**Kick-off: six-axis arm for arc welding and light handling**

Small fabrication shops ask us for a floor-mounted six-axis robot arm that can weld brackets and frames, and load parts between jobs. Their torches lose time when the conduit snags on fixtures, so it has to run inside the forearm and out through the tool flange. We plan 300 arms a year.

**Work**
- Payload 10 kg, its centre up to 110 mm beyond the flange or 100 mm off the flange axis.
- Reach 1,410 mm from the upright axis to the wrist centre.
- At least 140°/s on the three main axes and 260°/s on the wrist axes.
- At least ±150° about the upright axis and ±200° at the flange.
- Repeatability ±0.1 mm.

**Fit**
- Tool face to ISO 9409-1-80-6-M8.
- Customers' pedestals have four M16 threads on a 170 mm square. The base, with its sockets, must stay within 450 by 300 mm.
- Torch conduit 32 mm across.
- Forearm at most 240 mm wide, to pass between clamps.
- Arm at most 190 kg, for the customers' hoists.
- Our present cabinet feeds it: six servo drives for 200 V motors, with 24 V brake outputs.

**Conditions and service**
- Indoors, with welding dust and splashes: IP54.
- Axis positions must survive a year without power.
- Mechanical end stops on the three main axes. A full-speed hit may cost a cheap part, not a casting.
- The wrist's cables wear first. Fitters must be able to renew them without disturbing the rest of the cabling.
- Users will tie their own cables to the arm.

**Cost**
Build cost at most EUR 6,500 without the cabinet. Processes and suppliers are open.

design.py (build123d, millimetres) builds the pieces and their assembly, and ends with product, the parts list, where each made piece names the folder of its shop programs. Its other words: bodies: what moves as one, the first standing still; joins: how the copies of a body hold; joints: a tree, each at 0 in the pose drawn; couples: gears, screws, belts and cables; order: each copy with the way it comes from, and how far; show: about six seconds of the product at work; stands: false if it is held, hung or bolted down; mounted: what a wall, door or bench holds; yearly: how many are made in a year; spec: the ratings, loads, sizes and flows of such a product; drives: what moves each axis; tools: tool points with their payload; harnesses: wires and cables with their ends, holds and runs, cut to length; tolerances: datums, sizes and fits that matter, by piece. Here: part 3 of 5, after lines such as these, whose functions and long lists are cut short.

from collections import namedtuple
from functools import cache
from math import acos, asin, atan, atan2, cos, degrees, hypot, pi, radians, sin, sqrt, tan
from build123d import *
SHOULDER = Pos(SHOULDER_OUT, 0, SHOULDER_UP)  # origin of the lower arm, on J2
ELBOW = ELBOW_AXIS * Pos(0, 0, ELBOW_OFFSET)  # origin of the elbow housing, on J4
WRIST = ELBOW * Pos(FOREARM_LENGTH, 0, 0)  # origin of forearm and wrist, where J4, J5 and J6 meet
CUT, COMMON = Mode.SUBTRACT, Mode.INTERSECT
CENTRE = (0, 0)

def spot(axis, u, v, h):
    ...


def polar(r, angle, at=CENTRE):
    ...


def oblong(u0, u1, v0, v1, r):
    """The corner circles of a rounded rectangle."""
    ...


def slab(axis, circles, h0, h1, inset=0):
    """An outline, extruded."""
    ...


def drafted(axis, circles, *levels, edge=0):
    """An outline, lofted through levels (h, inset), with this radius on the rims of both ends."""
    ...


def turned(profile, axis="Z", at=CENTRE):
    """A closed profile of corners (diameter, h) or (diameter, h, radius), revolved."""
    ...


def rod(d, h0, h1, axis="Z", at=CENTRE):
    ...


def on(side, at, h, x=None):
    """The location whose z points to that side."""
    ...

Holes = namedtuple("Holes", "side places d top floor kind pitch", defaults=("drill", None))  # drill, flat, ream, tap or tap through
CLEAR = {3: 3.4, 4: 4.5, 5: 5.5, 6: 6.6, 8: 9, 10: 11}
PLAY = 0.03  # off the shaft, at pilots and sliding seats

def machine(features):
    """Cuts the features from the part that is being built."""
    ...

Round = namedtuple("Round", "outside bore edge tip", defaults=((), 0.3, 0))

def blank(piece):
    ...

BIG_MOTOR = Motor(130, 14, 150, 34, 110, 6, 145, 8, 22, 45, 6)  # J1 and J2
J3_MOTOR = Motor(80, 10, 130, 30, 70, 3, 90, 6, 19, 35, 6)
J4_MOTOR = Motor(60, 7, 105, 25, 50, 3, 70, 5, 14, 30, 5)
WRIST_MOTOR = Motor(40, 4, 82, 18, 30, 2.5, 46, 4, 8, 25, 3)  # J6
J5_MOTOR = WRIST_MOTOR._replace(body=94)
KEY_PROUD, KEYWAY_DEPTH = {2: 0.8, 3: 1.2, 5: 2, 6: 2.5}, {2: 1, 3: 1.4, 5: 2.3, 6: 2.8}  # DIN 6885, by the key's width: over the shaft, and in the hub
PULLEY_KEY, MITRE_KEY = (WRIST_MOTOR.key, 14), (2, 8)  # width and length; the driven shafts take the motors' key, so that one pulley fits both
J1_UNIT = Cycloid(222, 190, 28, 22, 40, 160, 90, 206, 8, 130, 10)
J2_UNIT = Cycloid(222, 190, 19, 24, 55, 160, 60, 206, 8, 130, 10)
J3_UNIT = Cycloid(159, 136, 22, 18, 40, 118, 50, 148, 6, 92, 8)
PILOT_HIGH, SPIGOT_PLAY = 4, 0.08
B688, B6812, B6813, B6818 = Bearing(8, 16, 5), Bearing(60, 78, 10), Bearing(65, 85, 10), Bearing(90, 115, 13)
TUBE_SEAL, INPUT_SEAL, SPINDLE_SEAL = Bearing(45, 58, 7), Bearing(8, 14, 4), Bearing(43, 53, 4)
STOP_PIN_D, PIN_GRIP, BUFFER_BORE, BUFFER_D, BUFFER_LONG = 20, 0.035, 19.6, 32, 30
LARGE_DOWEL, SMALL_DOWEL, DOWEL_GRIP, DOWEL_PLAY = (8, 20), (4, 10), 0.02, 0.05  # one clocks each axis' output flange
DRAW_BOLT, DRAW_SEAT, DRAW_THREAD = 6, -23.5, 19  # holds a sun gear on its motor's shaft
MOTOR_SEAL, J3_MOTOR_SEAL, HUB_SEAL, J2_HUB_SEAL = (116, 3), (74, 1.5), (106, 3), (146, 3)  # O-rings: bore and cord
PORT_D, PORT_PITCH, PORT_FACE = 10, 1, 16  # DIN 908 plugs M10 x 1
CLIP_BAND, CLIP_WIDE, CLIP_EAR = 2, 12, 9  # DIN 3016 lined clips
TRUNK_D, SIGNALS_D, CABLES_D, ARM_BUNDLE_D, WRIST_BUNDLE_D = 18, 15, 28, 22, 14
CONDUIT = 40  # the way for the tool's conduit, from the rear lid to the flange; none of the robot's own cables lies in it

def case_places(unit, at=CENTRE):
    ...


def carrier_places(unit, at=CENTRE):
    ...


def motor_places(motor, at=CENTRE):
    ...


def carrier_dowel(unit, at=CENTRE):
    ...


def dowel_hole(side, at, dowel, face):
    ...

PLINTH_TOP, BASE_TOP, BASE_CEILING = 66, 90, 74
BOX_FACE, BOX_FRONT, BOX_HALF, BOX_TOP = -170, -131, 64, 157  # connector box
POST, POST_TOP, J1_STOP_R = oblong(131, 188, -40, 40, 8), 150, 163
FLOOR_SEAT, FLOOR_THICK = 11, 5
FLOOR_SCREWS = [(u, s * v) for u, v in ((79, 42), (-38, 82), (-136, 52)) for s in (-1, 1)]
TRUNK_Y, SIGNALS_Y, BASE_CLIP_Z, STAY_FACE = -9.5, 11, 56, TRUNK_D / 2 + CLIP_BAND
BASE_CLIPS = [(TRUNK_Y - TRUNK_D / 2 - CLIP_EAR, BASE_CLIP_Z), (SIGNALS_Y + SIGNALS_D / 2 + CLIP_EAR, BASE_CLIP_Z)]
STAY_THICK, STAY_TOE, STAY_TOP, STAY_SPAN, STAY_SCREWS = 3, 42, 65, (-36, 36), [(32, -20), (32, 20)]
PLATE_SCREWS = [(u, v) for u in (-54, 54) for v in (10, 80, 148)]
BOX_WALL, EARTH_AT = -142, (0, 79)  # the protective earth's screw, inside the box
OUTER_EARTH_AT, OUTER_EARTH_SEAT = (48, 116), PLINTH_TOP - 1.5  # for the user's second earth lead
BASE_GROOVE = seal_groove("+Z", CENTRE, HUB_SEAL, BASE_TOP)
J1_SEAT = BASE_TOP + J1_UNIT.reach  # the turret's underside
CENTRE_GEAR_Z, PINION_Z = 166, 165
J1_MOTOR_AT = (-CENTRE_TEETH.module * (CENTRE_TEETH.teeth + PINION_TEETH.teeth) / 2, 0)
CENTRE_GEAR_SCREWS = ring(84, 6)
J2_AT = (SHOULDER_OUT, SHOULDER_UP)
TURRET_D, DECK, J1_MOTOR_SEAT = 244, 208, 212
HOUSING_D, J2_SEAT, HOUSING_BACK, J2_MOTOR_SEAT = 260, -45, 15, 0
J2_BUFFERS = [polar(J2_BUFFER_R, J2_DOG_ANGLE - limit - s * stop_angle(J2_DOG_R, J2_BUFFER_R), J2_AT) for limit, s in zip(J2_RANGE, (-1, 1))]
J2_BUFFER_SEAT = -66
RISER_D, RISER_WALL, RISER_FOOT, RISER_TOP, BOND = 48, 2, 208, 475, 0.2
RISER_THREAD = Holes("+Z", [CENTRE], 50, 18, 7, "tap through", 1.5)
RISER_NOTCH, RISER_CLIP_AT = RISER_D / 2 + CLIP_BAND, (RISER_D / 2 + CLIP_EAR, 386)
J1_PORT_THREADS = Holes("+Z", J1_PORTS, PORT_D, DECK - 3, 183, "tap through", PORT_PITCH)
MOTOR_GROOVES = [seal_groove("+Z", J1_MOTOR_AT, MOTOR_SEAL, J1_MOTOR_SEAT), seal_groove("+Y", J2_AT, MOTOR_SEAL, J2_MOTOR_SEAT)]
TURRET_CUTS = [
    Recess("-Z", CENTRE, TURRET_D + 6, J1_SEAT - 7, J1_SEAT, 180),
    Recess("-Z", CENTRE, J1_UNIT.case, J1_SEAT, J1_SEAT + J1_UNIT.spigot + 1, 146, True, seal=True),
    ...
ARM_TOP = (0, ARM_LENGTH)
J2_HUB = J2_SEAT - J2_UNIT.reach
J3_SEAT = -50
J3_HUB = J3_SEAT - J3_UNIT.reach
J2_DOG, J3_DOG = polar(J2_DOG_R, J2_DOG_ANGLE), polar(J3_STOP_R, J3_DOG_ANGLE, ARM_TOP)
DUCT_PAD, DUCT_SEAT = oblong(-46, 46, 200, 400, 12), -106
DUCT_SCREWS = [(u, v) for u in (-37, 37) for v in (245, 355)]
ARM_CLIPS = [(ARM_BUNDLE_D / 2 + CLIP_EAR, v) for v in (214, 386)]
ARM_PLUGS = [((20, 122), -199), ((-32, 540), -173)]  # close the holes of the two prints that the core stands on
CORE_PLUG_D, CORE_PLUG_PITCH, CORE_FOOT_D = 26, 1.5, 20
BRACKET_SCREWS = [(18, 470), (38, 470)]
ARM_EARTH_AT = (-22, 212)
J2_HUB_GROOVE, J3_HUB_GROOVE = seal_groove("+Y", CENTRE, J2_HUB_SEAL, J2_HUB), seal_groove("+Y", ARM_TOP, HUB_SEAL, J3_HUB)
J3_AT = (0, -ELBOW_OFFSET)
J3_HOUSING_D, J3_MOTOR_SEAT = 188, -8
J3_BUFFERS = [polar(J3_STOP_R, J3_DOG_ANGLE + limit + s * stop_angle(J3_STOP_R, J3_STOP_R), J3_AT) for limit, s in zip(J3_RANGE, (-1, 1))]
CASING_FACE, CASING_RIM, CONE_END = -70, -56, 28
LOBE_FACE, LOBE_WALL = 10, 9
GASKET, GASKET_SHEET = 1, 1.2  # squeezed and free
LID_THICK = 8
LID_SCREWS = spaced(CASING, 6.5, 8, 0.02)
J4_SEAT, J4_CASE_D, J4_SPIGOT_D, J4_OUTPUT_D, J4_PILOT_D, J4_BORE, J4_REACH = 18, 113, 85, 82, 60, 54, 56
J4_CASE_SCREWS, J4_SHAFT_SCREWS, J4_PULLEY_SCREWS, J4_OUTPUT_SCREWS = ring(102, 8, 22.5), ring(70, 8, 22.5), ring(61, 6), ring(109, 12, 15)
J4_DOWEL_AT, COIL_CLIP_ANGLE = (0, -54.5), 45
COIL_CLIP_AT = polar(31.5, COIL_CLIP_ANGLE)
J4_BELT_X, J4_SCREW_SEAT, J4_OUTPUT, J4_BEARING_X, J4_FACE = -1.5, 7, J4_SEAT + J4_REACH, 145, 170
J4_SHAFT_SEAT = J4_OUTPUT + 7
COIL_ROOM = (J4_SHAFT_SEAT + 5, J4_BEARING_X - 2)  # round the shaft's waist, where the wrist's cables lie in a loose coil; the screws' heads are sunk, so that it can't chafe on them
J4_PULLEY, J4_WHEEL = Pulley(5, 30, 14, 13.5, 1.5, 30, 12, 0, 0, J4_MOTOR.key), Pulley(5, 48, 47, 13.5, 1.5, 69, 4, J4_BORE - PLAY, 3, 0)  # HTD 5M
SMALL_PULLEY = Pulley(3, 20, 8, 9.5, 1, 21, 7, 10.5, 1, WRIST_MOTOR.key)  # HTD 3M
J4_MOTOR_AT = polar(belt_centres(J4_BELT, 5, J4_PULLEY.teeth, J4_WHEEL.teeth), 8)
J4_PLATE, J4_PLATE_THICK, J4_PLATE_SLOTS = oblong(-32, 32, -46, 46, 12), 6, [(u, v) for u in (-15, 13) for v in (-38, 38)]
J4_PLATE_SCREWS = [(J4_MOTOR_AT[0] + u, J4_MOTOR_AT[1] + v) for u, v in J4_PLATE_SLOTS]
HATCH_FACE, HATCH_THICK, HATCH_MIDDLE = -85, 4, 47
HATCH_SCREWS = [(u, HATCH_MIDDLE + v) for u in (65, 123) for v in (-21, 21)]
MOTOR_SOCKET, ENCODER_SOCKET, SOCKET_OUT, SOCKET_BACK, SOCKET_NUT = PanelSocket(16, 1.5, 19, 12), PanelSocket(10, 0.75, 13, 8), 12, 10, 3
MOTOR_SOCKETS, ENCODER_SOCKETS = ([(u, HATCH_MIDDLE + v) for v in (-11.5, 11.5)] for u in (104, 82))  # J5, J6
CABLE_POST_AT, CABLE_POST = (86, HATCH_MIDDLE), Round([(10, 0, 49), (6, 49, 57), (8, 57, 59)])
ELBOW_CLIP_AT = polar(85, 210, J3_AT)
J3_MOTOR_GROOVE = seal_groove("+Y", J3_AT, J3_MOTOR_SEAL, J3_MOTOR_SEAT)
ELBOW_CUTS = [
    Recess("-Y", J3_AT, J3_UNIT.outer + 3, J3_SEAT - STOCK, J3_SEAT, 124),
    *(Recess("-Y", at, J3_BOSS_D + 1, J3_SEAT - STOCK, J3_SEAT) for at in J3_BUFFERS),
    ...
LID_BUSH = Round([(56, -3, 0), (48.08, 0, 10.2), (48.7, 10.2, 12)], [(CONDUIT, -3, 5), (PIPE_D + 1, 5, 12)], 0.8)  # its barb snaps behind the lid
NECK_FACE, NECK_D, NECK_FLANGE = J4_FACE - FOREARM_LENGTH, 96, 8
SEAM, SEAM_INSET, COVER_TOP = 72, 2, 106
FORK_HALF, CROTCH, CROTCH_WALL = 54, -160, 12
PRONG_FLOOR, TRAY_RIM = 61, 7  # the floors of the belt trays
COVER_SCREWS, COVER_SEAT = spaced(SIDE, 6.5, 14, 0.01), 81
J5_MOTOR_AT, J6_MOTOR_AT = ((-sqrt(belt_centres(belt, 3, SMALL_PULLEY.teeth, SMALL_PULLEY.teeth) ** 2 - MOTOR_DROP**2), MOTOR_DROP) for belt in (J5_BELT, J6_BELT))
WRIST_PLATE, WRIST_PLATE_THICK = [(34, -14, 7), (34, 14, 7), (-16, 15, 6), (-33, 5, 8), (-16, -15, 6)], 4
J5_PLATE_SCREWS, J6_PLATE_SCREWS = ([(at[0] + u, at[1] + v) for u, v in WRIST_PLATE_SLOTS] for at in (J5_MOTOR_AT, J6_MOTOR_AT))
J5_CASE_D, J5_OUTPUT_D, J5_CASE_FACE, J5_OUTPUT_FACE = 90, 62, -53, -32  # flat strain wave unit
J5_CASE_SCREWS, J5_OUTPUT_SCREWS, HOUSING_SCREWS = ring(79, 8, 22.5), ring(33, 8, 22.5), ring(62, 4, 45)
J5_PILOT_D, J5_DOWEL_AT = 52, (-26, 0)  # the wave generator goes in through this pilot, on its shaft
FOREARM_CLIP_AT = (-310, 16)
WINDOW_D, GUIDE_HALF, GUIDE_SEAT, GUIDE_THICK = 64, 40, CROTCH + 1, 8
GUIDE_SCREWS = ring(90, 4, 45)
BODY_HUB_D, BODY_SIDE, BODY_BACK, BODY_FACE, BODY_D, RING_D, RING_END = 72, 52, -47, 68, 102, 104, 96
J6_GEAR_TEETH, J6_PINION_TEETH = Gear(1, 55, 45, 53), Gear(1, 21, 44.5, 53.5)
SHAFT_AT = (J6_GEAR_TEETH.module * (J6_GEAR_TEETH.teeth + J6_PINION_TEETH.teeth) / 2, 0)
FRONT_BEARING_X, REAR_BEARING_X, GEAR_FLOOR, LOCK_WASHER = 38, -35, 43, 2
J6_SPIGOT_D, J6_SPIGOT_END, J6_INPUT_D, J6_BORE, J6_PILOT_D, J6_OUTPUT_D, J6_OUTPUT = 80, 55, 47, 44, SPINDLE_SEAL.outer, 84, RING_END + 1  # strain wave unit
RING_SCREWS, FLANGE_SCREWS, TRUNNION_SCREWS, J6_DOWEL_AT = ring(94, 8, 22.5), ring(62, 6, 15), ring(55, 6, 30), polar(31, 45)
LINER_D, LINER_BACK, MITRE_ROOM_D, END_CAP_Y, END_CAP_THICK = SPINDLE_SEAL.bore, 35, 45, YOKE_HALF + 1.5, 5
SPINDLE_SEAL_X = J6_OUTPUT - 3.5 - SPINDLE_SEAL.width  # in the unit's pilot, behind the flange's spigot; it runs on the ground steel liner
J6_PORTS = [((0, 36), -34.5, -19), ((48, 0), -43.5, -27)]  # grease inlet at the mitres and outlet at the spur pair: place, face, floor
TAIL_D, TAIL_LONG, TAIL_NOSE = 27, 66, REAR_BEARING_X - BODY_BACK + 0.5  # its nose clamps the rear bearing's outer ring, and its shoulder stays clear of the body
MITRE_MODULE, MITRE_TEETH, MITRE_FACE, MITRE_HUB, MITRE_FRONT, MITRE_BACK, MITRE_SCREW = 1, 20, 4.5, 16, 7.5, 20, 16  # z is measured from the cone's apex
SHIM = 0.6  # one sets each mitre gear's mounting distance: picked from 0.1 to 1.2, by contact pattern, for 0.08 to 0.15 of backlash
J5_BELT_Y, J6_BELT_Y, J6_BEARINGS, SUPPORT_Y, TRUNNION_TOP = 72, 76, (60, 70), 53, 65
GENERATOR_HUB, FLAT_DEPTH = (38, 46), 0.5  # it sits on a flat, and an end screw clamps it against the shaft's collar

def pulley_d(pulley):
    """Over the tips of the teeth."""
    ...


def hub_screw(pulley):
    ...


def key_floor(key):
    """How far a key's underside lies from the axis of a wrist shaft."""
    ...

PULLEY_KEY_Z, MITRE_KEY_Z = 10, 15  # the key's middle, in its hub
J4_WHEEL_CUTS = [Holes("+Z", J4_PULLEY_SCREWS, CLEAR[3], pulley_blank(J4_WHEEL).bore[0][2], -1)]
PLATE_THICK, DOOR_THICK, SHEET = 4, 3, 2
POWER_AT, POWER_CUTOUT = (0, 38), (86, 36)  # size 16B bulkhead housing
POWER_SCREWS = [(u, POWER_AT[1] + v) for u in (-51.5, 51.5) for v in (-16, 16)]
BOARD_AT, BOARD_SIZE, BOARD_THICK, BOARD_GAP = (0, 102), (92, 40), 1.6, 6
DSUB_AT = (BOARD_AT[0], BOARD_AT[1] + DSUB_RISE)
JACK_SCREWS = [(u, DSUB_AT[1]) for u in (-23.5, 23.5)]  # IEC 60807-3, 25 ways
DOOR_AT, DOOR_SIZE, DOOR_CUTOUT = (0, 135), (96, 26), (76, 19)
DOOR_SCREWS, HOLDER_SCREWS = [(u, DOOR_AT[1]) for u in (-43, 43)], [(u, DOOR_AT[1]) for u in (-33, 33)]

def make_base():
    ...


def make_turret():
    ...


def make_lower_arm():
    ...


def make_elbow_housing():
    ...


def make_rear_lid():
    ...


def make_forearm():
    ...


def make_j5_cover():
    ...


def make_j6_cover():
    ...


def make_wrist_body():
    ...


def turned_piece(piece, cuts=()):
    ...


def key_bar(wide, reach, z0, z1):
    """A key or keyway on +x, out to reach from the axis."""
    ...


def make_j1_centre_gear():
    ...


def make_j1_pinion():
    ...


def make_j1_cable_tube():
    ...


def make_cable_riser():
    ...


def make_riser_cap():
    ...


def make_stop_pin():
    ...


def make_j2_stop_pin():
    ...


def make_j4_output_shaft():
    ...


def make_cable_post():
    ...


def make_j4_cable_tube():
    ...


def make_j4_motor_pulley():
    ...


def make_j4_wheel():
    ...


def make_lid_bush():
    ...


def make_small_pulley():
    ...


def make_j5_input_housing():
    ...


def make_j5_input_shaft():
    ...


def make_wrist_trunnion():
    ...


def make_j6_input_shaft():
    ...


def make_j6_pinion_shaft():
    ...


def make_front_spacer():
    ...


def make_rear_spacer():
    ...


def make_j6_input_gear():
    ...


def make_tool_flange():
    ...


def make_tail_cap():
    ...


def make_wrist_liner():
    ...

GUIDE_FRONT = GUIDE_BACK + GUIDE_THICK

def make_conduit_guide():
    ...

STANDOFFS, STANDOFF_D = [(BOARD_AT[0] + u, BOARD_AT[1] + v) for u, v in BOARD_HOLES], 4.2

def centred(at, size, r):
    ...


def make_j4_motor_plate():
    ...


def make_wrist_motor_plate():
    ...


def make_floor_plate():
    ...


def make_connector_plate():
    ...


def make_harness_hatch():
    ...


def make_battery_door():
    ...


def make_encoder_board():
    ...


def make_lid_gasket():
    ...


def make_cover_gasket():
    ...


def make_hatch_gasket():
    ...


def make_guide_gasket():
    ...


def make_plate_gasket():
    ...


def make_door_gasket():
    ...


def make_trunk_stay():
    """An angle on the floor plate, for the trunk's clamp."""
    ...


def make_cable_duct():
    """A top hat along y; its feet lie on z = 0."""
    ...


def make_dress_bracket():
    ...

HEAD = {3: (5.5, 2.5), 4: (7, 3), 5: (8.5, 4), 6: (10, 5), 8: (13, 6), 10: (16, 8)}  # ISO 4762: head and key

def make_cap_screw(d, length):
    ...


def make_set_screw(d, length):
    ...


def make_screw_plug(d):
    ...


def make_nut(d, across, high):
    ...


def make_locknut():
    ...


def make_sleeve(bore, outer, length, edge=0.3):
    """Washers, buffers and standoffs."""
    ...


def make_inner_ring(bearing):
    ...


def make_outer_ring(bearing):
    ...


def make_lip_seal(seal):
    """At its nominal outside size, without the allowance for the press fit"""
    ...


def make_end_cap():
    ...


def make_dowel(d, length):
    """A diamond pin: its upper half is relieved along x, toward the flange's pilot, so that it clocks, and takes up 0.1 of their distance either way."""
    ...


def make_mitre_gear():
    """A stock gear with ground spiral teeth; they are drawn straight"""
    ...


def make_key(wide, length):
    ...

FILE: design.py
def make_o_ring(bore, cord):
    with BuildPart() as part:
        Torus((bore + cord) / 2, cord / 2)
    return part.part


def rotor_profile(motor, gap):
    """Shaft, magnets, brake disc and code disc; with a gap, the room that they turn in."""
    size, long, journal = motor.flange, motor.body, motor.shaft + 2 + gap / 12
    drums = [(0.55 * size, -0.16 * long, -0.68 * long), (0.62 * size, -0.8 * long, -0.84 * long), (0.4 * size, -long - 0.4 * motor.cap, -long - 0.5 * motor.cap)]
    corners = [(0, motor.pilot_high if gap else 0), (journal, motor.pilot_high if gap else 0)]
    for d, front, back in drums:
        corners += [(journal, front + gap / 10), (d + 2 * gap, front + gap / 10), (d + 2 * gap, back - gap / 10), (journal, back - gap / 10)]
    return [*corners[:-1], (0, corners[-1][1])]


def motor_sockets(motor):
    """The mouths of the power socket and the encoder socket; both look along +x."""
    if motor.flange == WRIST_MOTOR.flange:
        return [(0.45 * motor.flange + 7, y, -motor.body - motor.cap / 2) for y in (-9, 5.5)]
    return [(motor.flange / 2 + 12, 0, 20 - motor.body), (0.38 * motor.flange + 12, 0, -motor.body - motor.cap / 2)]


@cache
def make_motor_case(motor):
    size, small = motor.flange, motor.flange == WRIST_MOTOR.flange
    with BuildPart() as case:
        with BuildSketch():
            Rectangle(size, size)
            Rectangle(motor.circle + 2.3 * motor.screw, motor.circle + 2.3 * motor.screw, rotation=45, mode=COMMON)
            with Locations(*motor_places(motor)):
                Circle(CLEAR[motor.screw] / 2, mode=CUT)
        extrude(amount=-motor.ear)
        with BuildSketch(Plane.XY.offset(-motor.ear)):
            Rectangle(size, size)
            Rectangle(motor.circle, motor.circle, rotation=45, mode=COMMON)
            with Locations(*motor_places(motor)):
                Circle(HEAD[motor.screw][0] / 2 + 1, mode=CUT)
        extrude(amount=motor.ear - motor.body)
        cap = (0.45 if small else 0.38) * size
        add(drafted("Z", oblong(-cap, cap, -cap, cap, 3 if small else cap / 2), (-motor.body, 0), (2 - motor.body - motor.cap, 0), (-motor.body - motor.cap, 2)))
        add(blank(Round([(motor.pilot - 2 * PLAY, -1, motor.pilot_high)], (), 0.5)))
        for (x, y, z), d, wide in zip(motor_sockets(motor), (12, 8) if motor is J4_MOTOR else (17, 12), (13, 14)):
            add(slab("X", centred((y, z), (wide, 8), 1), x - 8, x) if small else rod(d, x - 13, x, "X", (y, z)))
        add([rod(HEAD[motor.screw][0] + 2, -motor.body, -motor.body - motor.cap, "Z", at) for at in motor_places(motor)], mode=CUT)
        add(turned(rotor_profile(motor, 0.5)), mode=CUT)
    return case.part


@cache
def make_motor_rotor(motor):
    with BuildPart() as rotor:
        add(turned(rotor_profile(motor, 0)))
        add(blank(Round([(motor.shaft - 0.01, -1, motor.reach)], (), 0.5)))
        add(key_bar(motor.key - 0.02, motor.shaft / 2 + KEY_PROUD[motor.key], motor.pilot_high + 2, motor.reach - 2))
        if motor in (BIG_MOTOR, J3_MOTOR):
            add(rod(DRAW_BOLT, motor.reach - DRAW_THREAD, motor.reach), mode=CUT)
    return rotor.part


SEAL_GROOVE_Z, SEAL_CORD = 8, 3
J1_SCREW_SEAT = -13  # the heads are sunk, to leave room over the anchors


def make_cycloid_case(unit):
    bore, spigot, end = unit.carrier + 0.06, unit.case - SPIGOT_PLAY, 6 - unit.reach
    groove = [(spigot, SEAL_GROOVE_Z - 2), (unit.case - 5, SEAL_GROOVE_Z - 2), (unit.case - 5, SEAL_GROOVE_Z + 2), (spigot, SEAL_GROOVE_Z + 2)]
    outside = [(unit.case - 2, end), (unit.case, end + 1), (unit.case, -unit.flange), (unit.outer - 2, -unit.flange), (unit.outer, 1 - unit.flange), (unit.outer, 0), (spigot, 0), *groove, (spigot, unit.spigot - 1), (spigot - 2, unit.spigot)]
    pin_ring = [(bore, -2), (bore - 10, -2), (bore - 10, 2 - unit.flange), (bore, 2 - unit.flange)]
    with BuildPart() as case:
        add(turned([*outside, (bore, unit.spigot), *pin_ring, (bore, end)]))
        add([rod(CLEAR[unit.case_screw] if unit is J1_UNIT else unit.case_screw, -unit.flange, 0, "Z", at) for at in case_places(unit)], mode=CUT)
        if unit is J1_UNIT:
            add([rod(13.5, -unit.flange, J1_SCREW_SEAT, "Z", at) for at in case_places(unit)], mode=CUT)
    return case.part


def carrier_seat(unit):
    """Where the heads of the through bolts bear."""
    return unit.spigot - unit.carrier_screw - 2


def make_cycloid_carrier(unit):
    d, pilot, top = unit.carrier, unit.pilot - PLAY, unit.spigot - 1
    nose = -unit.reach - PILOT_HIGH
    waist = [(d, 1.97 - unit.flange), (d - 10, 1.97 - unit.flange), (d - 10, -1.97), (d, -1.97)]
    bore = [(101, top), (101, 19.95), (70.05, 19.95), (70.05, -20.05), (48, -20.05), (48, nose)] if unit is J1_UNIT else [(40, top), (40, -9), (20.05, -9), (20.05, -32), (0, -32), (0, nose)]
    with BuildPart() as carrier:
        add(turned([(pilot - 1, nose), (pilot, nose + 0.5), (pilot, -unit.reach), (d, -unit.reach), *waist, (d, top), *bore]))
        machine([dowel_hole("-Z", carrier_dowel(unit), LARGE_DOWEL, -unit.reach)])
        if unit is J1_UNIT:
            machine([Holes("-Z", carrier_places(unit), unit.carrier_screw, -unit.reach, 23 - unit.reach, "flat")])
        else:
            machine([Holes("+Z", carrier_places(unit), CLEAR[unit.carrier_screw], top, -unit.reach), Holes("+Z", carrier_places(unit), HEAD[unit.carrier_screw][0] + 1.5, top, carrier_seat(unit), "flat")])
    return carrier.part


def make_j1_input():
    top = CENTRE_GEAR_Z - J1_SEAT
    with BuildPart() as sleeve:
        add(blank(Round([(70, -20, 20), (100, 20, top)], [(48, -20, top - 3.5), (60, top - 3.5, top)], 0.5)))
        machine([Holes("+Z", CENTRE_GEAR_SCREWS, 5, top, top - 11, "flat")])
    return sleeve.part


def make_input_gear(motor, motor_z):
    """The reducer's own sun gear, bored and keyed for the motor that seats at motor_z; a draw bolt pulls it against the shaft's end."""
    with BuildPart() as gear:
        add(blank(Round([(20, -30, -7), (36, -7, motor_z - 7)], [(11, -30, DRAW_SEAT), (CLEAR[DRAW_BOLT], DRAW_SEAT, motor_z - motor.reach), (motor.shaft, motor_z - motor.reach, motor_z - 7)], 0.5)))
        add(key_bar(motor.key, motor.shaft / 2 + KEYWAY_DEPTH[motor.key], motor_z - motor.reach, motor_z), mode=CUT)
    return gear.part


J4_CASE_TAPS = Holes("-Z", J4_CASE_SCREWS, 5, 0, 11, "flat")
J4_OUTPUT_TAPS = Holes("+Z", J4_SHAFT_SCREWS, 5, J4_REACH, J4_REACH - 11, "flat")
J4_INPUT_TAPS = Holes("-Z", J4_PULLEY_SCREWS, 3, J4_BELT_X - J4_SEAT, J4_BELT_X - J4_SEAT + 8, "flat")
J6_OUTPUT_TAPS = Holes("+Z", FLANGE_SCREWS, 4, J6_OUTPUT, J6_OUTPUT - 8, "flat")


def make_j4_case():
    piece = Round([(J4_SPIGOT_D - PLAY, -10, 0), (J4_CASE_D, 0, 53)], [(68.06, -10, 6), (84.2, 6, 37.97), (96.06, 37.97, 50.03), (J4_OUTPUT_D + 0.06, 50.03, 53)], 0.5)
    return turned_piece(piece, [J4_CASE_TAPS])


def make_j4_flexspline():
    piece = Round([(84, 8, 38), (96, 38, 50), (J4_OUTPUT_D, 50, J4_REACH)], [(82, 8, 39), (J4_BORE, 39, J4_REACH - 4), (J4_PILOT_D, J4_REACH - 4, J4_REACH)])
    return turned_piece(piece, [J4_OUTPUT_TAPS])


def make_j4_generator():
    end = J4_INPUT_TAPS.top
    return turned_piece(Round([(68, end, 8), (81.95, 8, 20), (62, 20, 38)], [(J4_BORE, end, 38)]), [J4_INPUT_TAPS])


def make_j6_case():
    piece = Round([(J6_SPIGOT_D - PLAY, J6_SPIGOT_END, BODY_FACE), (RING_D, BODY_FACE, RING_END)], [(50.06, J6_SPIGOT_END, 62), (66.2, 62, 83.97), (86.06, 83.97, 92.03), (J6_OUTPUT_D + 0.06, 92.03, RING_END)], 0.5)
    return turned_piece(piece, [Holes("+Z", RING_SCREWS, CLEAR[3], RING_END, BODY_FACE - 1), Holes("+Z", RING_SCREWS, 6, RING_END, RING_END - 5, "flat")])


def make_j6_flexspline():
    piece = Round([(66, 64, 84), (86, 84, 92), (J6_OUTPUT_D, 92, J6_OUTPUT)], [(64, 64, 85), (J6_BORE, 85, SPINDLE_SEAL_X), (J6_PILOT_D, SPINDLE_SEAL_X, J6_OUTPUT)])
    return turned_piece(piece, [J6_OUTPUT_TAPS, dowel_hole("+Z", J6_DOWEL_AT, SMALL_DOWEL, J6_OUTPUT)])


def make_j6_generator():
    return turned_piece(Round([(J6_INPUT_D, *J6_GEAR_TEETH[2:4]), (50, J6_GEAR_TEETH.z1, 64), (63.95, 64, 73), (50, 73, 84)], [(J6_BORE, J6_GEAR_TEETH.z0, 84)]))


def make_j5_case():
    back = -J5_CASE_FACE
    piece = Round([(J5_CASE_D, 35, back)], [(J5_OUTPUT_D + 0.06, 35, 36.97), (67.06, 36.97, 40.03), (52.2, 40.03, 47.5), (J5_PILOT_D, 47.5, back)])
    return turned_piece(piece, [Holes("+Z", J5_CASE_SCREWS, 4, back, back - 11, "flat")])


def make_j5_flexspline():
    face = -J5_OUTPUT_FACE
    piece = Round([(J5_OUTPUT_D - PLAY, face, 37), (67, 37, 40), (52, 40, 47)], [(22, face, 39.8), (50.05, 39.8, 47)])
    return turned_piece(piece, [Holes("-Z", J5_OUTPUT_SCREWS, 5, face, face + 7, "flat"), dowel_hole("-Z", (0, -J5_DOWEL_AT[0]), SMALL_DOWEL, face)])


def make_j5_generator():
    start, end = GENERATOR_HUB
    with BuildPart() as generator:
        add(blank(Round([(20, start, 41), (50, 41, 45), (20, 45, end)], [(8, start, end)], 0.2)))
        add(Pos(4 - FLAT_DEPTH + 0.02, 0) * key_bar(6, 2, start, end - 1))
    return generator.part


def make_belt(small, large, centres, wide):
    """The belt's back, round the large pulley at the origin and the small one on +x; its teeth are left off"""
    circles = [(0, 0, pulley_d(large) / 2), (centres, 0, pulley_d(small) / 2)]
    with BuildPart() as belt:
        add(slab("Z", circles, 0, wide, -0.4 * small.pitch))
        add(slab("Z", circles, 0, wide), mode=CUT)
    return belt.part


def clip_eye(d):
    """The middle of a clip's loop; its screw stands at the origin, and the bundle runs along y."""
    return d / 2 + CLIP_EAR, 0, d / 2 + CLIP_BAND


@cache
def make_clip(d):
    x, _, z = clip_eye(d)
    with BuildPart() as clip:
        add(rod(d + 2 * CLIP_BAND - 0.2, -CLIP_WIDE / 2, CLIP_WIDE / 2, "Y", (x, z)))
        add(Solid.make_box(x + 6, CLIP_WIDE, CLIP_BAND, Plane((-6, -CLIP_WIDE / 2, 0))))
        add([rod(d + 0.1, -CLIP_WIDE, CLIP_WIDE, "Y", (x, z)), rod(CLEAR[5], 0, CLIP_BAND)], mode=CUT)
    return clip.part


def make_grommet():
    """Shuts the conduit's way against dust and fingers, until the user cuts its membrane to the conduit's size."""
    with BuildPart() as grommet:
        add(turned([(0, 1), (0, 2), (CONDUIT + 6, 2, 1), (CONDUIT + 6, 0), (CONDUIT + 1, 0), (CONDUIT + 1, -6), (CONDUIT - 1, -8), (CONDUIT - 4, -8), (CONDUIT - 4, 1)]))
    return grommet.part


GLAND_HIGH, GLAND_ACROSS, GLAND_INSERT = 30, 55, 40


def make_gland(thread, bundle):
    """Its insert has a hole for each cable, with webs of 2 between them; the holes are drawn as one"""
    with BuildPart() as gland:
        add(Rot(0, 0, 30) * make_nut(bundle, GLAND_ACROSS, 5))
        add(turned([(thread - 6, -8), (thread, -8), (thread, 5), (thread + 4, 5), (thread + 4, GLAND_HIGH, 4), (GLAND_INSERT, GLAND_HIGH), (GLAND_INSERT, GLAND_HIGH + 1), (bundle, GLAND_HIGH + 1), (bundle, 0), (thread - 6, 0)]))
    return gland.part


@cache
def make_panel_socket(socket):
    """Fitted from inside, where its collar carries its seal; z = 0 is the panel's outer face."""
    inside, (thread, _, across, mouth) = -HATCH_THICK, socket
    with BuildPart() as part:
        add(turned([(0, inside - SOCKET_BACK), (thread - 2, inside - SOCKET_BACK), (thread - 2, inside - 3), (across, inside - 3), (across, inside), (thread, inside), (thread, 5), (mouth, 6), (mouth, SOCKET_OUT), (0, SOCKET_OUT)]))
    return part.part


POWER_FLANGE, POWER_BACK, DSUB_FLANGE = 4, 12, 3


def make_power_socket():
    """A size 16B bulkhead housing with its modules and two latch pins; z = 0 is the plate's outer face."""
    with BuildPart() as socket:
        add(slab("Z", centred(CENTRE, (113, 43), 4), -POWER_FLANGE, 0))
        add(slab("Z", centred(CENTRE, (93, 43), 4), -28, -POWER_FLANGE))
        add(slab("Z", centred(CENTRE, (87, 37), 2), -28, -12), mode=CUT)
        add(slab("Z", centred(CENTRE, (80, 34), 2), -24, POWER_BACK))
        add([rod(5, s * 45, s * 52, "X", (0, -18)) for s in (-1, 1)])
        add([rod(CLEAR[4], -POWER_FLANGE, 0, "Z", (u, v - POWER_AT[1])) for u, v in POWER_SCREWS], mode=CUT)
    return socket.part


def make_signal_plug():
    """Its sealed flange lies on the plate's outer face, z = 0; its solder pins are left off"""
    shell = [(-17, -1.7, 2.5), (17, -1.7, 2.5), (16.4, 1.7, 2.5), (-16.4, 1.7, 2.5)]
    with BuildPart() as plug:
        add(slab("Z", centred(CENTRE, (57, 18), 3), -DSUB_FLANGE, 0))
        add(slab("Z", centred(CENTRE, (40, 10.5), 2), 0, PLATE_THICK + BOARD_GAP))
        add(slab("Z", shell, -DSUB_FLANGE - 6, -DSUB_FLANGE, -0.5))
        add([slab("Z", shell, -DSUB_FLANGE - 6, -DSUB_FLANGE), *(rod(CLEAR[3], -DSUB_FLANGE, 0, "Z", (u, 0)) for u, _ in JACK_SCREWS)], mode=CUT)
    return plug.part


def make_jack_screw():
    with BuildPart() as screw:
        add(make_nut(2.8, 5, 5.5))
        add(rod(3, -8, 1))
    return screw.part


CELL_D, CELL_LONG, CELL_UP = 14.5, 50.5, 9


def make_cell():
    return turned_piece(Round([(CELL_D, 0, CELL_LONG - 1.2), (5, CELL_LONG - 1.2, CELL_LONG)]))


def make_cell_holder():
    with BuildPart() as holder:
        add(slab("Z", centred(CENTRE, (73, 10), 3), 0, 3))
        add(slab("Z", centred(CENTRE, (57, 17), 1), 0, 12))
        add([rod(CELL_D + 0.05, -CELL_LONG / 2, CELL_LONG / 2, "X", (0, CELL_UP)), *(rod(CLEAR[3], 0, 3, "Z", (u, 0)) for u, _ in HOLDER_SCREWS)], mode=CUT)
    return holder.part


# ================================================================ places
UP, DOWN, AHEAD, BEHIND, FAR, NEAR = (0, 0, 1), (0, 0, -1), (1, 0, 0), (-1, 0, 0), (0, 1, 0), (0, -1, 0)
J1_PLACE = Pos(0, 0, J1_SEAT)
J2_PLACE = on("+Y", J2_AT, J2_SEAT)
J3_PLACE = ELBOW * on("+Y", J3_AT, J3_SEAT)
ALONG_J4 = ELBOW * on("+X", CENTRE, 0)
J4_PLACE = ALONG_J4 * Pos(0, 0, J4_SEAT)
NEAR_PRONG, FAR_PRONG = WRIST * on("-Y", CENTRE, 0, UP), WRIST * on("+Y", CENTRE, 0, UP)
J6_INPUT = FAR_PRONG * Rot(0, 0, 180 / MITRE_TEETH)
ALONG_J6, ALONG_SHAFT = WRIST * on("+X", CENTRE, 0), WRIST * on("+X", SHAFT_AT, 0)

PLATE_PLACE = on("+X", CENTRE, BOX_FACE - GASKET - PLATE_THICK)
DOOR_PLACE = PLATE_PLACE * Pos(0, 0, -GASKET)
ARM_INSIDE = SHOULDER * on("+Y", CENTRE, DUCT_SEAT, BEHIND)
MOTORS = {
    1: (BIG_MOTOR, on("-Z", J1_MOTOR_AT, J1_MOTOR_SEAT, FAR)),
    2: (BIG_MOTOR, on("-Y", J2_AT, J2_MOTOR_SEAT, BEHIND)),
    3: (J3_MOTOR, ELBOW * on("-Y", J3_AT, J3_MOTOR_SEAT, BEHIND)),
    4: (J4_MOTOR, ELBOW * on("-X", J4_MOTOR_AT, LOBE_FACE + J4_PLATE_THICK, DOWN)),
    5: (J5_MOTOR, WRIST * on("-Y", J5_MOTOR_AT, -PRONG_FLOOR, UP)),
    6: (WRIST_MOTOR, WRIST * on("+Y", J6_MOTOR_AT, PRONG_FLOOR, UP)),
}
MOTOR_PLACE = {axis: place for axis, (_, place) in MOTORS.items()}
PINION_PLACE = on("+Z", J1_MOTOR_AT, PINION_Z, FAR)
J4_PULLEY_PLACE = ELBOW * on("+X", J4_MOTOR_AT, J4_BELT_X - J4_PULLEY.width, DOWN)
SMALL_PULLEYS = [WRIST * on("+Y", J5_MOTOR_AT, -J5_BELT_Y - SMALL_PULLEY.width, UP), NEAR_PRONG * Pos(0, 0, J5_BELT_Y), WRIST * on("-Y", J6_MOTOR_AT, J6_BELT_Y + SMALL_PULLEY.width, UP), J6_INPUT * Pos(0, 0, J6_BELT_Y)]
MITRES = [J6_INPUT * Pos(0, 0, SHAFT_AT[0]), ALONG_SHAFT]
SHIMS = [MITRES[0] * Pos(0, 0, MITRE_BACK), ALONG_SHAFT * Pos(0, 0, REAR_BEARING_X + B688.width)]
TRUNK_CLIP_PLACE, SIGNAL_CLIP_PLACE = (on("-X", at, STAY_FACE, toward) for at, toward in zip(BASE_CLIPS, (FAR, NEAR)))
RISER_CLIP_PLACE = on("+Y", RISER_CLIP_AT, -RISER_NOTCH, BEHIND)
TRUNK_GLAND_PLACE = Pos(0, 0, RISER_TOP + RISER_THREAD.top)
HATCH_PLACE = ELBOW * Pos(0, 0, HATCH_FACE - GASKET - HATCH_THICK)
MOTOR_SOCKET_PLACES, ENCODER_SOCKET_PLACES = ([HATCH_PLACE * on("-Z", at, 0) for at in places] for places in (MOTOR_SOCKETS, ENCODER_SOCKETS))
ARM_CLIP_PLACES = [*(SHOULDER * on("+Y", at, DUCT_SEAT, BEHIND) for at in ARM_CLIPS), ELBOW * on("+Y", ELBOW_CLIP_AT, HOUSING_BACK - 1, spot("Y", *polar(1, 165), 0))]
WRIST_CLIP_PLACES = [WRIST * on("+Y", FOREARM_CLIP_AT, -FORK_HALF, UP), ELBOW * on("-X", COIL_CLIP_AT, COIL_ROOM[1], spot("X", *COIL_CLIP_AT, 0))]
STOPS = [Pos(J1_STOP_R, 0, POST_TOP), *(ELBOW * on("-Y", at, J3_SEAT) for at in J3_BUFFERS)]
J2_STOPS = [on("-Y", at, J2_BUFFER_SEAT) for at in J2_BUFFERS]
EARTH_POINTS = [on("-X", EARTH_AT, BOX_WALL + 1), SHOULDER * on("+Y", ARM_EARTH_AT, DUCT_SEAT), on("+Z", OUTER_EARTH_AT, OUTER_EARTH_SEAT)]
EARTH_LOCK = 1.2  # a conical spring washer, pressed flat, keeps each earth lug tight on its bare seat; lugs are tinned, and bedded in contact grease
LARGE_DOWELS = [on("+Z", carrier_dowel(J1_UNIT), BASE_TOP), SHOULDER * on("+Y", carrier_dowel(J2_UNIT), J2_HUB), SHOULDER * on("+Y", carrier_dowel(J3_UNIT, ARM_TOP), J3_HUB)]
SMALL_DOWELS = [ELBOW * on("+X", J4_DOWEL_AT, J4_FACE, UP), WRIST * on("-Y", J5_DOWEL_AT, J5_OUTPUT_FACE), WRIST * on("+X", J6_DOWEL_AT, J6_OUTPUT, spot("X", *J6_DOWEL_AT, 0))]
LID_BOSS = CASING_FACE - GASKET - LID_THICK - 2
GROMMETS = [ELBOW * on("-X", CENTRE, LID_BOSS + LID_BUSH.outside[0][1]), WRIST * on("+X", CENTRE, GUIDE_FRONT)]
SQUEEZED = Pos(0, 0, (GASKET - GASKET_SHEET) / 2)


def row(side, places, h, frame=Location()):
    return [frame * on(side, at, h) for at in places]


def ports(cuts, frame=Location()):
    return [place for cut in cuts if isinstance(cut, Holes) and (cut.d, cut.pitch) == (PORT_D, PORT_PITCH) for place in row(cut.side, cut.places, cut.top, frame)]


def in_groove(groove):
    return on(groove.side, groove.at, (groove.top + groove.floor) / 2)


def set_screw_place(hub, z, tip, length):
    return hub * on("+X", (0, z), tip + length)


def belt_place(frame, side, large_at, small_at, h):
    return frame * on(side, large_at, h, spot(side, small_at[0] - large_at[0], small_at[1] - large_at[1], 0))


# The earth screws have lock washers. All other screws, and the tail cap, are set with thread lock, which also seals the holes that are tapped through.
# ISO 4762 cap screws, class 12.9: thread, length, and where each head bears
SCREWS = {
    "J1 carrier screw": (10, 35, row("-Z", carrier_places(J1_UNIT), BASE_CEILING)),
    "J1 case screw": (8, 25, row("-Z", case_places(J1_UNIT), J1_SCREW_SEAT, J1_PLACE)),
    "Centre gear screw": (5, 16, row("+Z", CENTRE_GEAR_SCREWS, CENTRE_GEAR_Z + 8)),
    "J1 motor screw": (8, 25, row("-Z", motor_places(BIG_MOTOR), -BIG_MOTOR.ear, MOTOR_PLACE[1])),
    "J2 carrier screw": (10, 80, row("+Z", carrier_places(J2_UNIT), carrier_seat(J2_UNIT), J2_PLACE)),
    "J2 case screw": (8, 65, row("+Y", case_places(J2_UNIT, J2_AT), 0)),
    "J2 motor screw": (8, 25, row("-Z", motor_places(BIG_MOTOR), -BIG_MOTOR.ear, MOTOR_PLACE[2])),
    "J3 carrier screw": (8, 65, row("+Z", carrier_places(J3_UNIT), carrier_seat(J3_UNIT), J3_PLACE)),
    "J3 case screw": (6, 50, row("+Y", case_places(J3_UNIT, J3_AT), -12, ELBOW)),
    "J3 motor screw": (6, 20, row("-Z", motor_places(J3_MOTOR), -J3_MOTOR.ear, MOTOR_PLACE[3])),
    "Draw bolt": (DRAW_BOLT, 40, [place * on("-Z", CENTRE, DRAW_SEAT) for place in (J2_PLACE, J3_PLACE)]),
    "J4 case screw": (5, 20, row("-Z", J4_CASE_SCREWS, J4_SCREW_SEAT, ALONG_J4)),
    "J4 shaft screw": (5, 16, row("+Z", J4_SHAFT_SCREWS, J4_SHAFT_SEAT, ALONG_J4)),
    "J4 pulley screw": (3, 25, row("-Z", J4_PULLEY_SCREWS, J4_BELT_X - J4_WHEEL_CUTS[0].top, ALONG_J4)),
    "J4 output screw": (5, 16, row("+X", J4_OUTPUT_SCREWS, NECK_FACE + NECK_FLANGE, WRIST)),
    "J4 motor screw": (5, 12, row("-Z", motor_places(J4_MOTOR), -J4_MOTOR.ear, MOTOR_PLACE[4])),
    "J4 plate screw": (5, 16, row("+X", J4_PLATE_SCREWS, LOBE_FACE + J4_PLATE_THICK, ELBOW)),
    "Hatch screw": (4, 12, row("-Z", HATCH_SCREWS, 0, HATCH_PLACE)),
    "Post screw": (4, 12, row("-Z", [CABLE_POST_AT], 0, HATCH_PLACE)),
    "Lid screw": (4, 16, row("-X", LID_SCREWS, CASING_FACE - GASKET - LID_THICK + 1, ELBOW)),
    "J5 case screw": (4, 16, row("+Z", J5_CASE_SCREWS, PRONG_FLOOR, NEAR_PRONG)),
    "J5 output screw": (5, 12, row("+Y", J5_OUTPUT_SCREWS, J5_OUTPUT_FACE + 6, WRIST)),
    "Generator screw": (4, 8, row("-Z", [CENTRE], GENERATOR_HUB[0] - 1, NEAR_PRONG)),
    "J5 housing screw": (4, 12, row("+Z", HOUSING_SCREWS, 67, NEAR_PRONG)),
    "Trunnion screw": (4, 20, row("+Y", TRUNNION_SCREWS, TRUNNION_TOP, WRIST)),
    "J5 motor screw": (4, 8, row("+Y", motor_places(WRIST_MOTOR, J5_MOTOR_AT)[::2], WRIST_MOTOR.ear - PRONG_FLOOR, WRIST)),
    "J6 motor screw": (4, 8, row("-Y", motor_places(WRIST_MOTOR, J6_MOTOR_AT)[::2], PRONG_FLOOR - WRIST_MOTOR.ear, WRIST)),
    "J5 plate screw": (4, 12, row("-Y", J5_PLATE_SCREWS, -PRONG_FLOOR - WRIST_PLATE_THICK, WRIST)),
    "J6 plate screw": (4, 12, row("+Y", J6_PLATE_SCREWS, PRONG_FLOOR + WRIST_PLATE_THICK, WRIST)),
    "Guide screw": (4, 12, row("+X", GUIDE_SCREWS, GUIDE_FRONT - 4, WRIST)),
    "J5 cover screw": (4, 16, row("-Y", COVER_SCREWS, -COVER_SEAT, WRIST)),
    "J6 cover screw": (4, 16, row("+Y", COVER_SCREWS, COVER_SEAT, WRIST)),
    "Ring screw": (3, 30, row("+Z", RING_SCREWS, RING_END - 5, ALONG_J6)),
    "Flange screw": (4, 12, row("+Z", FLANGE_SCREWS, J6_OUTPUT + 6, ALONG_J6)),
    "Floor screw": (5, 12, row("-Z", FLOOR_SCREWS, FLOOR_SEAT - FLOOR_THICK)),
    "Stay screw": (5, 8, row("+Z", STAY_SCREWS, FLOOR_SEAT + STAY_THICK)),
    "Duct screw": (5, 12, row("+Y", DUCT_SCREWS + BRACKET_SCREWS, DUCT_SEAT + SHEET, SHOULDER)),
    "Clip screw": (5, 8, [place * Pos(0, 0, CLIP_BAND) for place in (TRUNK_CLIP_PLACE, RISER_CLIP_PLACE, *ARM_CLIP_PLACES, *WRIST_CLIP_PLACES, SIGNAL_CLIP_PLACE)]),
    "Connector plate screw": (4, 12, row("-Z", PLATE_SCREWS, 0, PLATE_PLACE)),
    "Socket screw": (4, 8, row("-Z", POWER_SCREWS, -POWER_FLANGE, PLATE_PLACE)),
    "Door screw": (4, 8, row("-Z", DOOR_SCREWS, -DOOR_THICK, DOOR_PLACE)),
    "Earth screw": (5, 10, [place * Pos(0, 0, 1 + EARTH_LOCK) for place in EARTH_POINTS]),
    "Holder screw": (3, 6, row("+Z", HOLDER_SCREWS, 3, DOOR_PLACE)),
    "Board screw": (3, 6, row("+Z", STANDOFFS, PLATE_THICK + BOARD_GAP + BOARD_THICK, PLATE_PLACE)),
}
# ISO 4026 set screws, each with its tip on a key
SET_SCREWS = {
    "Pinion set screw": (6, 6, [set_screw_place(PINION_PLACE, 28, BIG_MOTOR.shaft / 2 + KEY_PROUD[BIG_MOTOR.key], 6)]),
    "J4 set screw": (4, 6, [set_screw_place(J4_PULLEY_PLACE, hub_screw(J4_PULLEY), J4_PULLEY.bore / 2 + KEY_PROUD[J4_PULLEY.key], 6)]),
    "Small set screw": (4, 5, [set_screw_place(place, hub_screw(SMALL_PULLEY), SMALL_PULLEY.bore / 2 + KEY_PROUD[SMALL_PULLEY.key], 5) for place in SMALL_PULLEYS]),
    "Mitre set screw": (4, 4, [set_screw_place(place, MITRE_SCREW, 4 + KEY_PROUD[MITRE_KEY[0]], 4) for place in MITRES]),
}
# bearing, its name, and the places of its copies; that of the centre gear is open, the others are sealed
BEARINGS = {
    "Centre gear bearing": (B6812, "ball bearing 6812, 60 x 78 x 10", [Pos(0, 0, 184)]),
    "J4 shaft bearing": (B6818, "ball bearing 6818-2RS, 90 x 115 x 13", [ALONG_J4 * Pos(0, 0, J4_BEARING_X)]),
    "J5 shaft bearing": (B688, "BEARING 688", [NEAR_PRONG * Pos(0, 0, z) for z in (48, 66)]),
    "J6 input bearing": (B688, "BEARING 688", [FAR_PRONG * Pos(0, 0, z) for z in J6_BEARINGS]),
    "Wrist support bearing": (B6813, "ball bearing 6813-2RS, 65 x 85 x 10", [FAR_PRONG * Pos(0, 0, SUPPORT_Y)]),
    "Pinion front bearing": (B688, "BEARING 688", [ALONG_SHAFT * Pos(0, 0, FRONT_BEARING_X)]),
    "Pinion rear bearing": (B688, "BEARING 688", [ALONG_SHAFT * Pos(0, 0, REAR_BEARING_X)]),
}


def screws(name):
    d, length, places = SCREWS[name]
    return [place * make_cap_screw(d, length) for place in places]


def set_screws(name):
    d, length, places = SET_SCREWS[name]
    return [place * make_set_screw(d, length) for place in places]


def inner_rings(name):
    return [place * make_inner_ring(BEARINGS[name][0]) for place in BEARINGS[name][2]]


def outer_rings(name):
    return [place * make_outer_ring(BEARINGS[name][0]) for place in BEARINGS[name][2]]


if __name__ == "__main__":
    small_pulley, mitre_gear, stop_pin = make_small_pulley(), make_mitre_gear(), make_stop_pin()
    wrist_plate, cover_gasket = make_wrist_motor_plate(), make_cover_gasket()
    large_o_ring = make_o_ring(J1_UNIT.case - 5, SEAL_CORD)
    assembly = Compound(children=[
        Location() * make_base(),  # Base-1
        Pos(0, 0, FLOOR_SEAT - FLOOR_THICK) * make_floor_plate(),  # Floor plate-1
        Location() * make_trunk_stay(),  # Trunk stay-1
        Pos(0, 0, BASE_CEILING) * make_j1_cable_tube(),  # J1 cable tube-1
        PLATE_PLACE * make_connector_plate(),  # Connector plate-1
        PLATE_PLACE * Pos(*POWER_AT) * make_power_socket(),  # Power socket-1
        PLATE_PLACE * Pos(*DSUB_AT) * make_signal_plug(),  # Signal plug-1
        *[place * make_jack_screw() for place in row("-Z", JACK_SCREWS, -DSUB_FLANGE, PLATE_PLACE)],  # Jack screw
        PLATE_PLACE * Pos(0, 0, PLATE_THICK) * SQUEEZED * make_plate_gasket(),  # Plate gasket-1
        DOOR_PLACE * SQUEEZED * make_door_gasket(),  # Door gasket-1
        PLATE_PLACE * Pos(*BOARD_AT, PLATE_THICK + BOARD_GAP) * make_encoder_board(),  # Encoder board-1
        *[PLATE_PLACE * Pos(*at) * make_sleeve(3, STANDOFF_D, PLATE_THICK + BOARD_GAP, 0.1) for at in STANDOFFS],  # Standoff
        DOOR_PLACE * Pos(0, 0, -DOOR_THICK) * make_battery_door(),  # Battery door-1
        DOOR_PLACE * Pos(*DOOR_AT) * make_cell_holder(),  # Cell holder-1
        DOOR_PLACE * on("+X", (DOOR_AT[1], CELL_UP), -CELL_LONG / 2) * make_cell(),  # Backup cell-1
        *[place * make_sleeve(5.3, 10, 1, 0.1) for place in EARTH_POINTS],  # Earth washer
        *[place * Pos(0, 0, 1) * make_sleeve(5.3, 11, EARTH_LOCK, 0.1) for place in EARTH_POINTS],  # Earth lock washer
        Location() * make_turret(),  # Turret-1
        Location() * make_cable_riser(),  # Cable riser-1
        Pos(0, 0, RISER_TOP) * make_riser_cap(),  # Riser cap-1
        RISER_CLIP_PLACE * make_clip(RISER_D),  # Riser clip-1
        TRUNK_GLAND_PLACE * make_gland(RISER_THREAD.d, CABLES_D),  # Trunk gland-1
        J1_PLACE * make_cycloid_case(J1_UNIT),  # J1 reducer case-1
        J1_PLACE * make_cycloid_carrier(J1_UNIT),  # J1 reducer carrier-1
        J1_PLACE * make_j1_input(),  # J1 reducer input-1
        *[place * Pos(0, 0, SEAL_GROOVE_Z) * large_o_ring for place in (J1_PLACE, J2_PLACE)],  # Reducer O-ring
        *[place * make_o_ring(*HUB_SEAL) for place in (in_groove(BASE_GROOVE), SHOULDER * in_groove(J3_HUB_GROOVE))],  # Hub O-ring
        SHOULDER * in_groove(J2_HUB_GROOVE) * make_o_ring(*J2_HUB_SEAL),  # J2 hub O-ring-1
        *[in_groove(groove) * make_o_ring(*MOTOR_SEAL) for groove in MOTOR_GROOVES],  # Motor O-ring
        ELBOW * in_groove(J3_MOTOR_GROOVE) * make_o_ring(*J3_MOTOR_SEAL),  # J3 motor O-ring-1
        Pos(0, 0, CENTRE_GEAR_Z) * make_j1_centre_gear(),  # J1 centre gear-1
        Pos(0, 0, 195) * make_lip_seal(TUBE_SEAL),  # J1 lip seal-1
        PINION_PLACE * make_j1_pinion(),  # J1 pinion-1
        J2_PLACE * make_cycloid_case(J2_UNIT),  # J2 reducer case-1
        J2_PLACE * make_cycloid_carrier(J2_UNIT),  # J2 reducer carrier-1
        J2_PLACE * Rot(0, 0, 180) * make_input_gear(BIG_MOTOR, J2_MOTOR_SEAT - J2_SEAT),  # J2 reducer input-1
        SHOULDER * make_lower_arm(),  # Lower arm-1
        ARM_INSIDE * make_cable_duct(),  # Cable duct-1
        SHOULDER * on("+Y", (0, 2 * BRACKET_SCREWS[0][1]), DUCT_SEAT) * make_dress_bracket(),  # Dress bracket-1
        *[SHOULDER * on("-Y", at, face) * make_screw_plug(CORE_PLUG_D) for at, face in ARM_PLUGS],  # Core plug
        J3_PLACE * make_cycloid_case(J3_UNIT),  # J3 reducer case-1
        J3_PLACE * make_cycloid_carrier(J3_UNIT),  # J3 reducer carrier-1
        J3_PLACE * Rot(0, 0, 180) * make_input_gear(J3_MOTOR, J3_MOTOR_SEAT - J3_SEAT),  # J3 reducer input-1
        J3_PLACE * Pos(0, 0, SEAL_GROOVE_Z) * make_o_ring(J3_UNIT.case - 5, SEAL_CORD),  # J3 O-ring-1
        ELBOW * make_elbow_housing(),  # Elbow housing-1
        ELBOW * Pos(CASING_FACE - GASKET, 0, 0) * make_rear_lid(),  # Rear lid-1
        ALONG_J4 * Pos(0, 0, CASING_FACE - GASKET) * SQUEEZED * make_lid_gasket(),  # Lid gasket-1
        ALONG_J4 * Pos(0, 0, LID_BOSS) * make_lid_bush(),  # Lid bush-1
        HATCH_PLACE * make_harness_hatch(),  # Harness hatch-1
        HATCH_PLACE * Pos(0, 0, HATCH_THICK) * SQUEEZED * make_hatch_gasket(),  # Hatch gasket-1
        HATCH_PLACE * Pos(*CABLE_POST_AT, HATCH_THICK) * make_cable_post(),  # Cable post-1
        *[place * make_panel_socket(MOTOR_SOCKET) for place in MOTOR_SOCKET_PLACES],  # Wrist power socket
        *[place * make_panel_socket(ENCODER_SOCKET) for place in ENCODER_SOCKET_PLACES],  # Wrist signal socket
        *[place * make_nut(MOTOR_SOCKET.thread, MOTOR_SOCKET.across, SOCKET_NUT) for place in MOTOR_SOCKET_PLACES],  # Power socket nut
        *[place * make_nut(ENCODER_SOCKET.thread, ENCODER_SOCKET.across, SOCKET_NUT) for place in ENCODER_SOCKET_PLACES],  # Signal socket nut
        J4_PLACE * make_j4_case(),  # J4 reducer case-1
        J4_PLACE * make_j4_flexspline(),  # J4 flexspline-1
        J4_PLACE * make_j4_generator(),  # J4 wave generator-1
        ALONG_J4 * make_j4_output_shaft(),  # J4 output shaft-1
        ELBOW * on("-X", CENTRE, J4_BELT_X) * make_j4_wheel(),  # J4 driven pulley-1
        J4_PULLEY_PLACE * make_j4_motor_pulley(),  # J4 motor pulley-1
        ELBOW * on("+X", J4_MOTOR_AT, LOBE_FACE) * make_j4_motor_plate(),  # J4 motor plate-1
        belt_place(ELBOW, "-X", CENTRE, J4_MOTOR_AT, J4_BELT_X - 0.75) * make_belt(J4_PULLEY, J4_WHEEL, hypot(*J4_MOTOR_AT), 12),  # J4 belt-1
        WRIST * make_forearm(),  # Forearm-1
        ALONG_J4 * make_j4_cable_tube(),  # J4 cable tube-1
        WRIST * make_conduit_guide(),  # Conduit guide-1
        WRIST * on("+X", CENTRE, GUIDE_SEAT) * SQUEEZED * make_guide_gasket(),  # Guide gasket-1
        *[place * make_grommet() for place in GROMMETS],  # Conduit grommet
        WRIST * make_j5_cover(),  # J5 cover-1
        WRIST * make_j6_cover(),  # J6 cover-1
        *[WRIST * on("-Y", CENTRE, y) * SQUEEZED * cover_gasket for y in (-SEAM, SEAM + GASKET)],  # Cover gasket
        WRIST * on("-Y", J5_MOTOR_AT, -PRONG_FLOOR) * wrist_plate,  # Wrist motor plate-1
        WRIST * on("-Y", J6_MOTOR_AT, PRONG_FLOOR + WRIST_PLATE_THICK) * wrist_plate,  # Wrist motor plate-2
        *[place * small_pulley for place in SMALL_PULLEYS],  # Small pulley
        *[place * on("+X", (0, PULLEY_KEY_Z), key_floor(PULLEY_KEY)) * make_key(*PULLEY_KEY) for place in SMALL_PULLEYS[1::2]],  # Pulley key
        belt_place(WRIST, "-Y", CENTRE, J5_MOTOR_AT, -J5_BELT_Y - 0.25) * make_belt(SMALL_PULLEY, SMALL_PULLEY, hypot(*J5_MOTOR_AT), 9),  # J5 belt-1
        belt_place(WRIST, "+Y", CENTRE, J6_MOTOR_AT, J6_BELT_Y + 0.25) * make_belt(SMALL_PULLEY, SMALL_PULLEY, hypot(*J6_MOTOR_AT), 9),  # J6 belt-1
        NEAR_PRONG * make_j5_case(),  # J5 reducer case-1
        NEAR_PRONG * make_j5_flexspline(),  # J5 flexspline-1
        NEAR_PRONG * make_j5_generator(),  # J5 wave generator-1
        NEAR_PRONG * make_j5_input_housing(),  # J5 input housing-1
        NEAR_PRONG * make_j5_input_shaft(),  # J5 input shaft-1
        NEAR_PRONG * Pos(0, 0, GENERATOR_HUB[0] - 1) * make_sleeve(4.3, 12, 1, 0.1),  # Generator washer-1
        WRIST * on("+Y", CENTRE, 0) * make_wrist_trunnion(),  # Wrist trunnion-1
        FAR_PRONG * Pos(0, 0, J6_BEARINGS[0] + B688.width + 0.5) * make_lip_seal(INPUT_SEAL),  # J6 lip seal-1
        FAR_PRONG * Pos(0, 0, END_CAP_Y) * make_end_cap(),  # End cap-1
        *[WRIST * on("-Z", at, face) * make_screw_plug(5) for at, face, _ in J6_PORTS],  # J6 grease plug
        J6_INPUT * make_j6_input_shaft(),  # J6 input shaft-1
        *[place * mitre_gear for place in MITRES],  # Mitre gear
        *[place * on("+X", (0, MITRE_KEY_Z), key_floor(MITRE_KEY)) * make_key(*MITRE_KEY) for place in MITRES],  # Mitre key
        *[place * make_sleeve(8.05, 10.5, SHIM, 0.02) for place in SHIMS],  # Mitre shim
        WRIST * make_wrist_body(),  # Wrist body-1
        ALONG_J6 * make_wrist_liner(),  # Wrist liner-1
        ALONG_SHAFT * make_j6_pinion_shaft(),  # J6 pinion shaft-1
        ALONG_SHAFT * make_front_spacer(),  # Front spacer-1
        ALONG_SHAFT * make_rear_spacer(),  # Rear spacer-1
        ALONG_SHAFT * on("-Z", CENTRE, REAR_BEARING_X) * make_sleeve(5.3, 10, LOCK_WASHER, 0.1),  # Locknut washer-1
        ALONG_SHAFT * on("-Z", CENTRE, REAR_BEARING_X - LOCK_WASHER) * make_locknut(),  # Locknut-1
        ALONG_SHAFT * Pos(0, 0, REAR_BEARING_X - TAIL_NOSE) * make_tail_cap(),  # Tail cap-1
        ALONG_J6 * make_j6_input_gear(),  # J6 input gear-1
        ALONG_J6 * Pos(0, 0, SPINDLE_SEAL_X) * make_lip_seal(SPINDLE_SEAL),  # Spindle lip seal-1
        ALONG_J6 * make_j6_case(),  # J6 reducer case-1
        ALONG_J6 * make_j6_flexspline(),  # J6 flexspline-1
        ALONG_J6 * make_j6_generator(),  # J6 wave generator-1
        ALONG_J6 * make_tool_flange(),  # Tool flange-1
        *[place * Pos(0, 0, -LARGE_DOWEL[1] / 2) * make_dowel(*LARGE_DOWEL) for place in LARGE_DOWELS],  # Large dowel
        *[place * Pos(0, 0, -SMALL_DOWEL[1] / 2) * make_dowel(*SMALL_DOWEL) for place in SMALL_DOWELS],  # Small dowel
        *[place * stop_pin for place in STOPS],  # Stop pin
        *[place * make_j2_stop_pin() for place in J2_STOPS],  # J2 stop pin
        *[place * make_sleeve(BUFFER_BORE, BUFFER_D, BUFFER_LONG, 1) for place in STOPS[:1] + J2_STOPS],  # Stop buffer
        *[place * make_sleeve(BUFFER_BORE, BUFFER_D, BUFFER_LONG, 1) for place in STOPS[1:]],  # J3 buffer
        SHOULDER * on("+Y", J2_DOG, J2_HUB) * stop_pin,  # J2 dog-1
        SHOULDER * on("+Y", J3_DOG, J3_HUB) * stop_pin,  # J3 dog-1
        *[place * make_screw_plug(PORT_D) for place in ports([J1_PORT_THREADS, *TURRET_CUTS]) + ports(ELBOW_CUTS, ELBOW)],  # Grease plug
        TRUNK_CLIP_PLACE * make_clip(TRUNK_D),  # Trunk clip-1
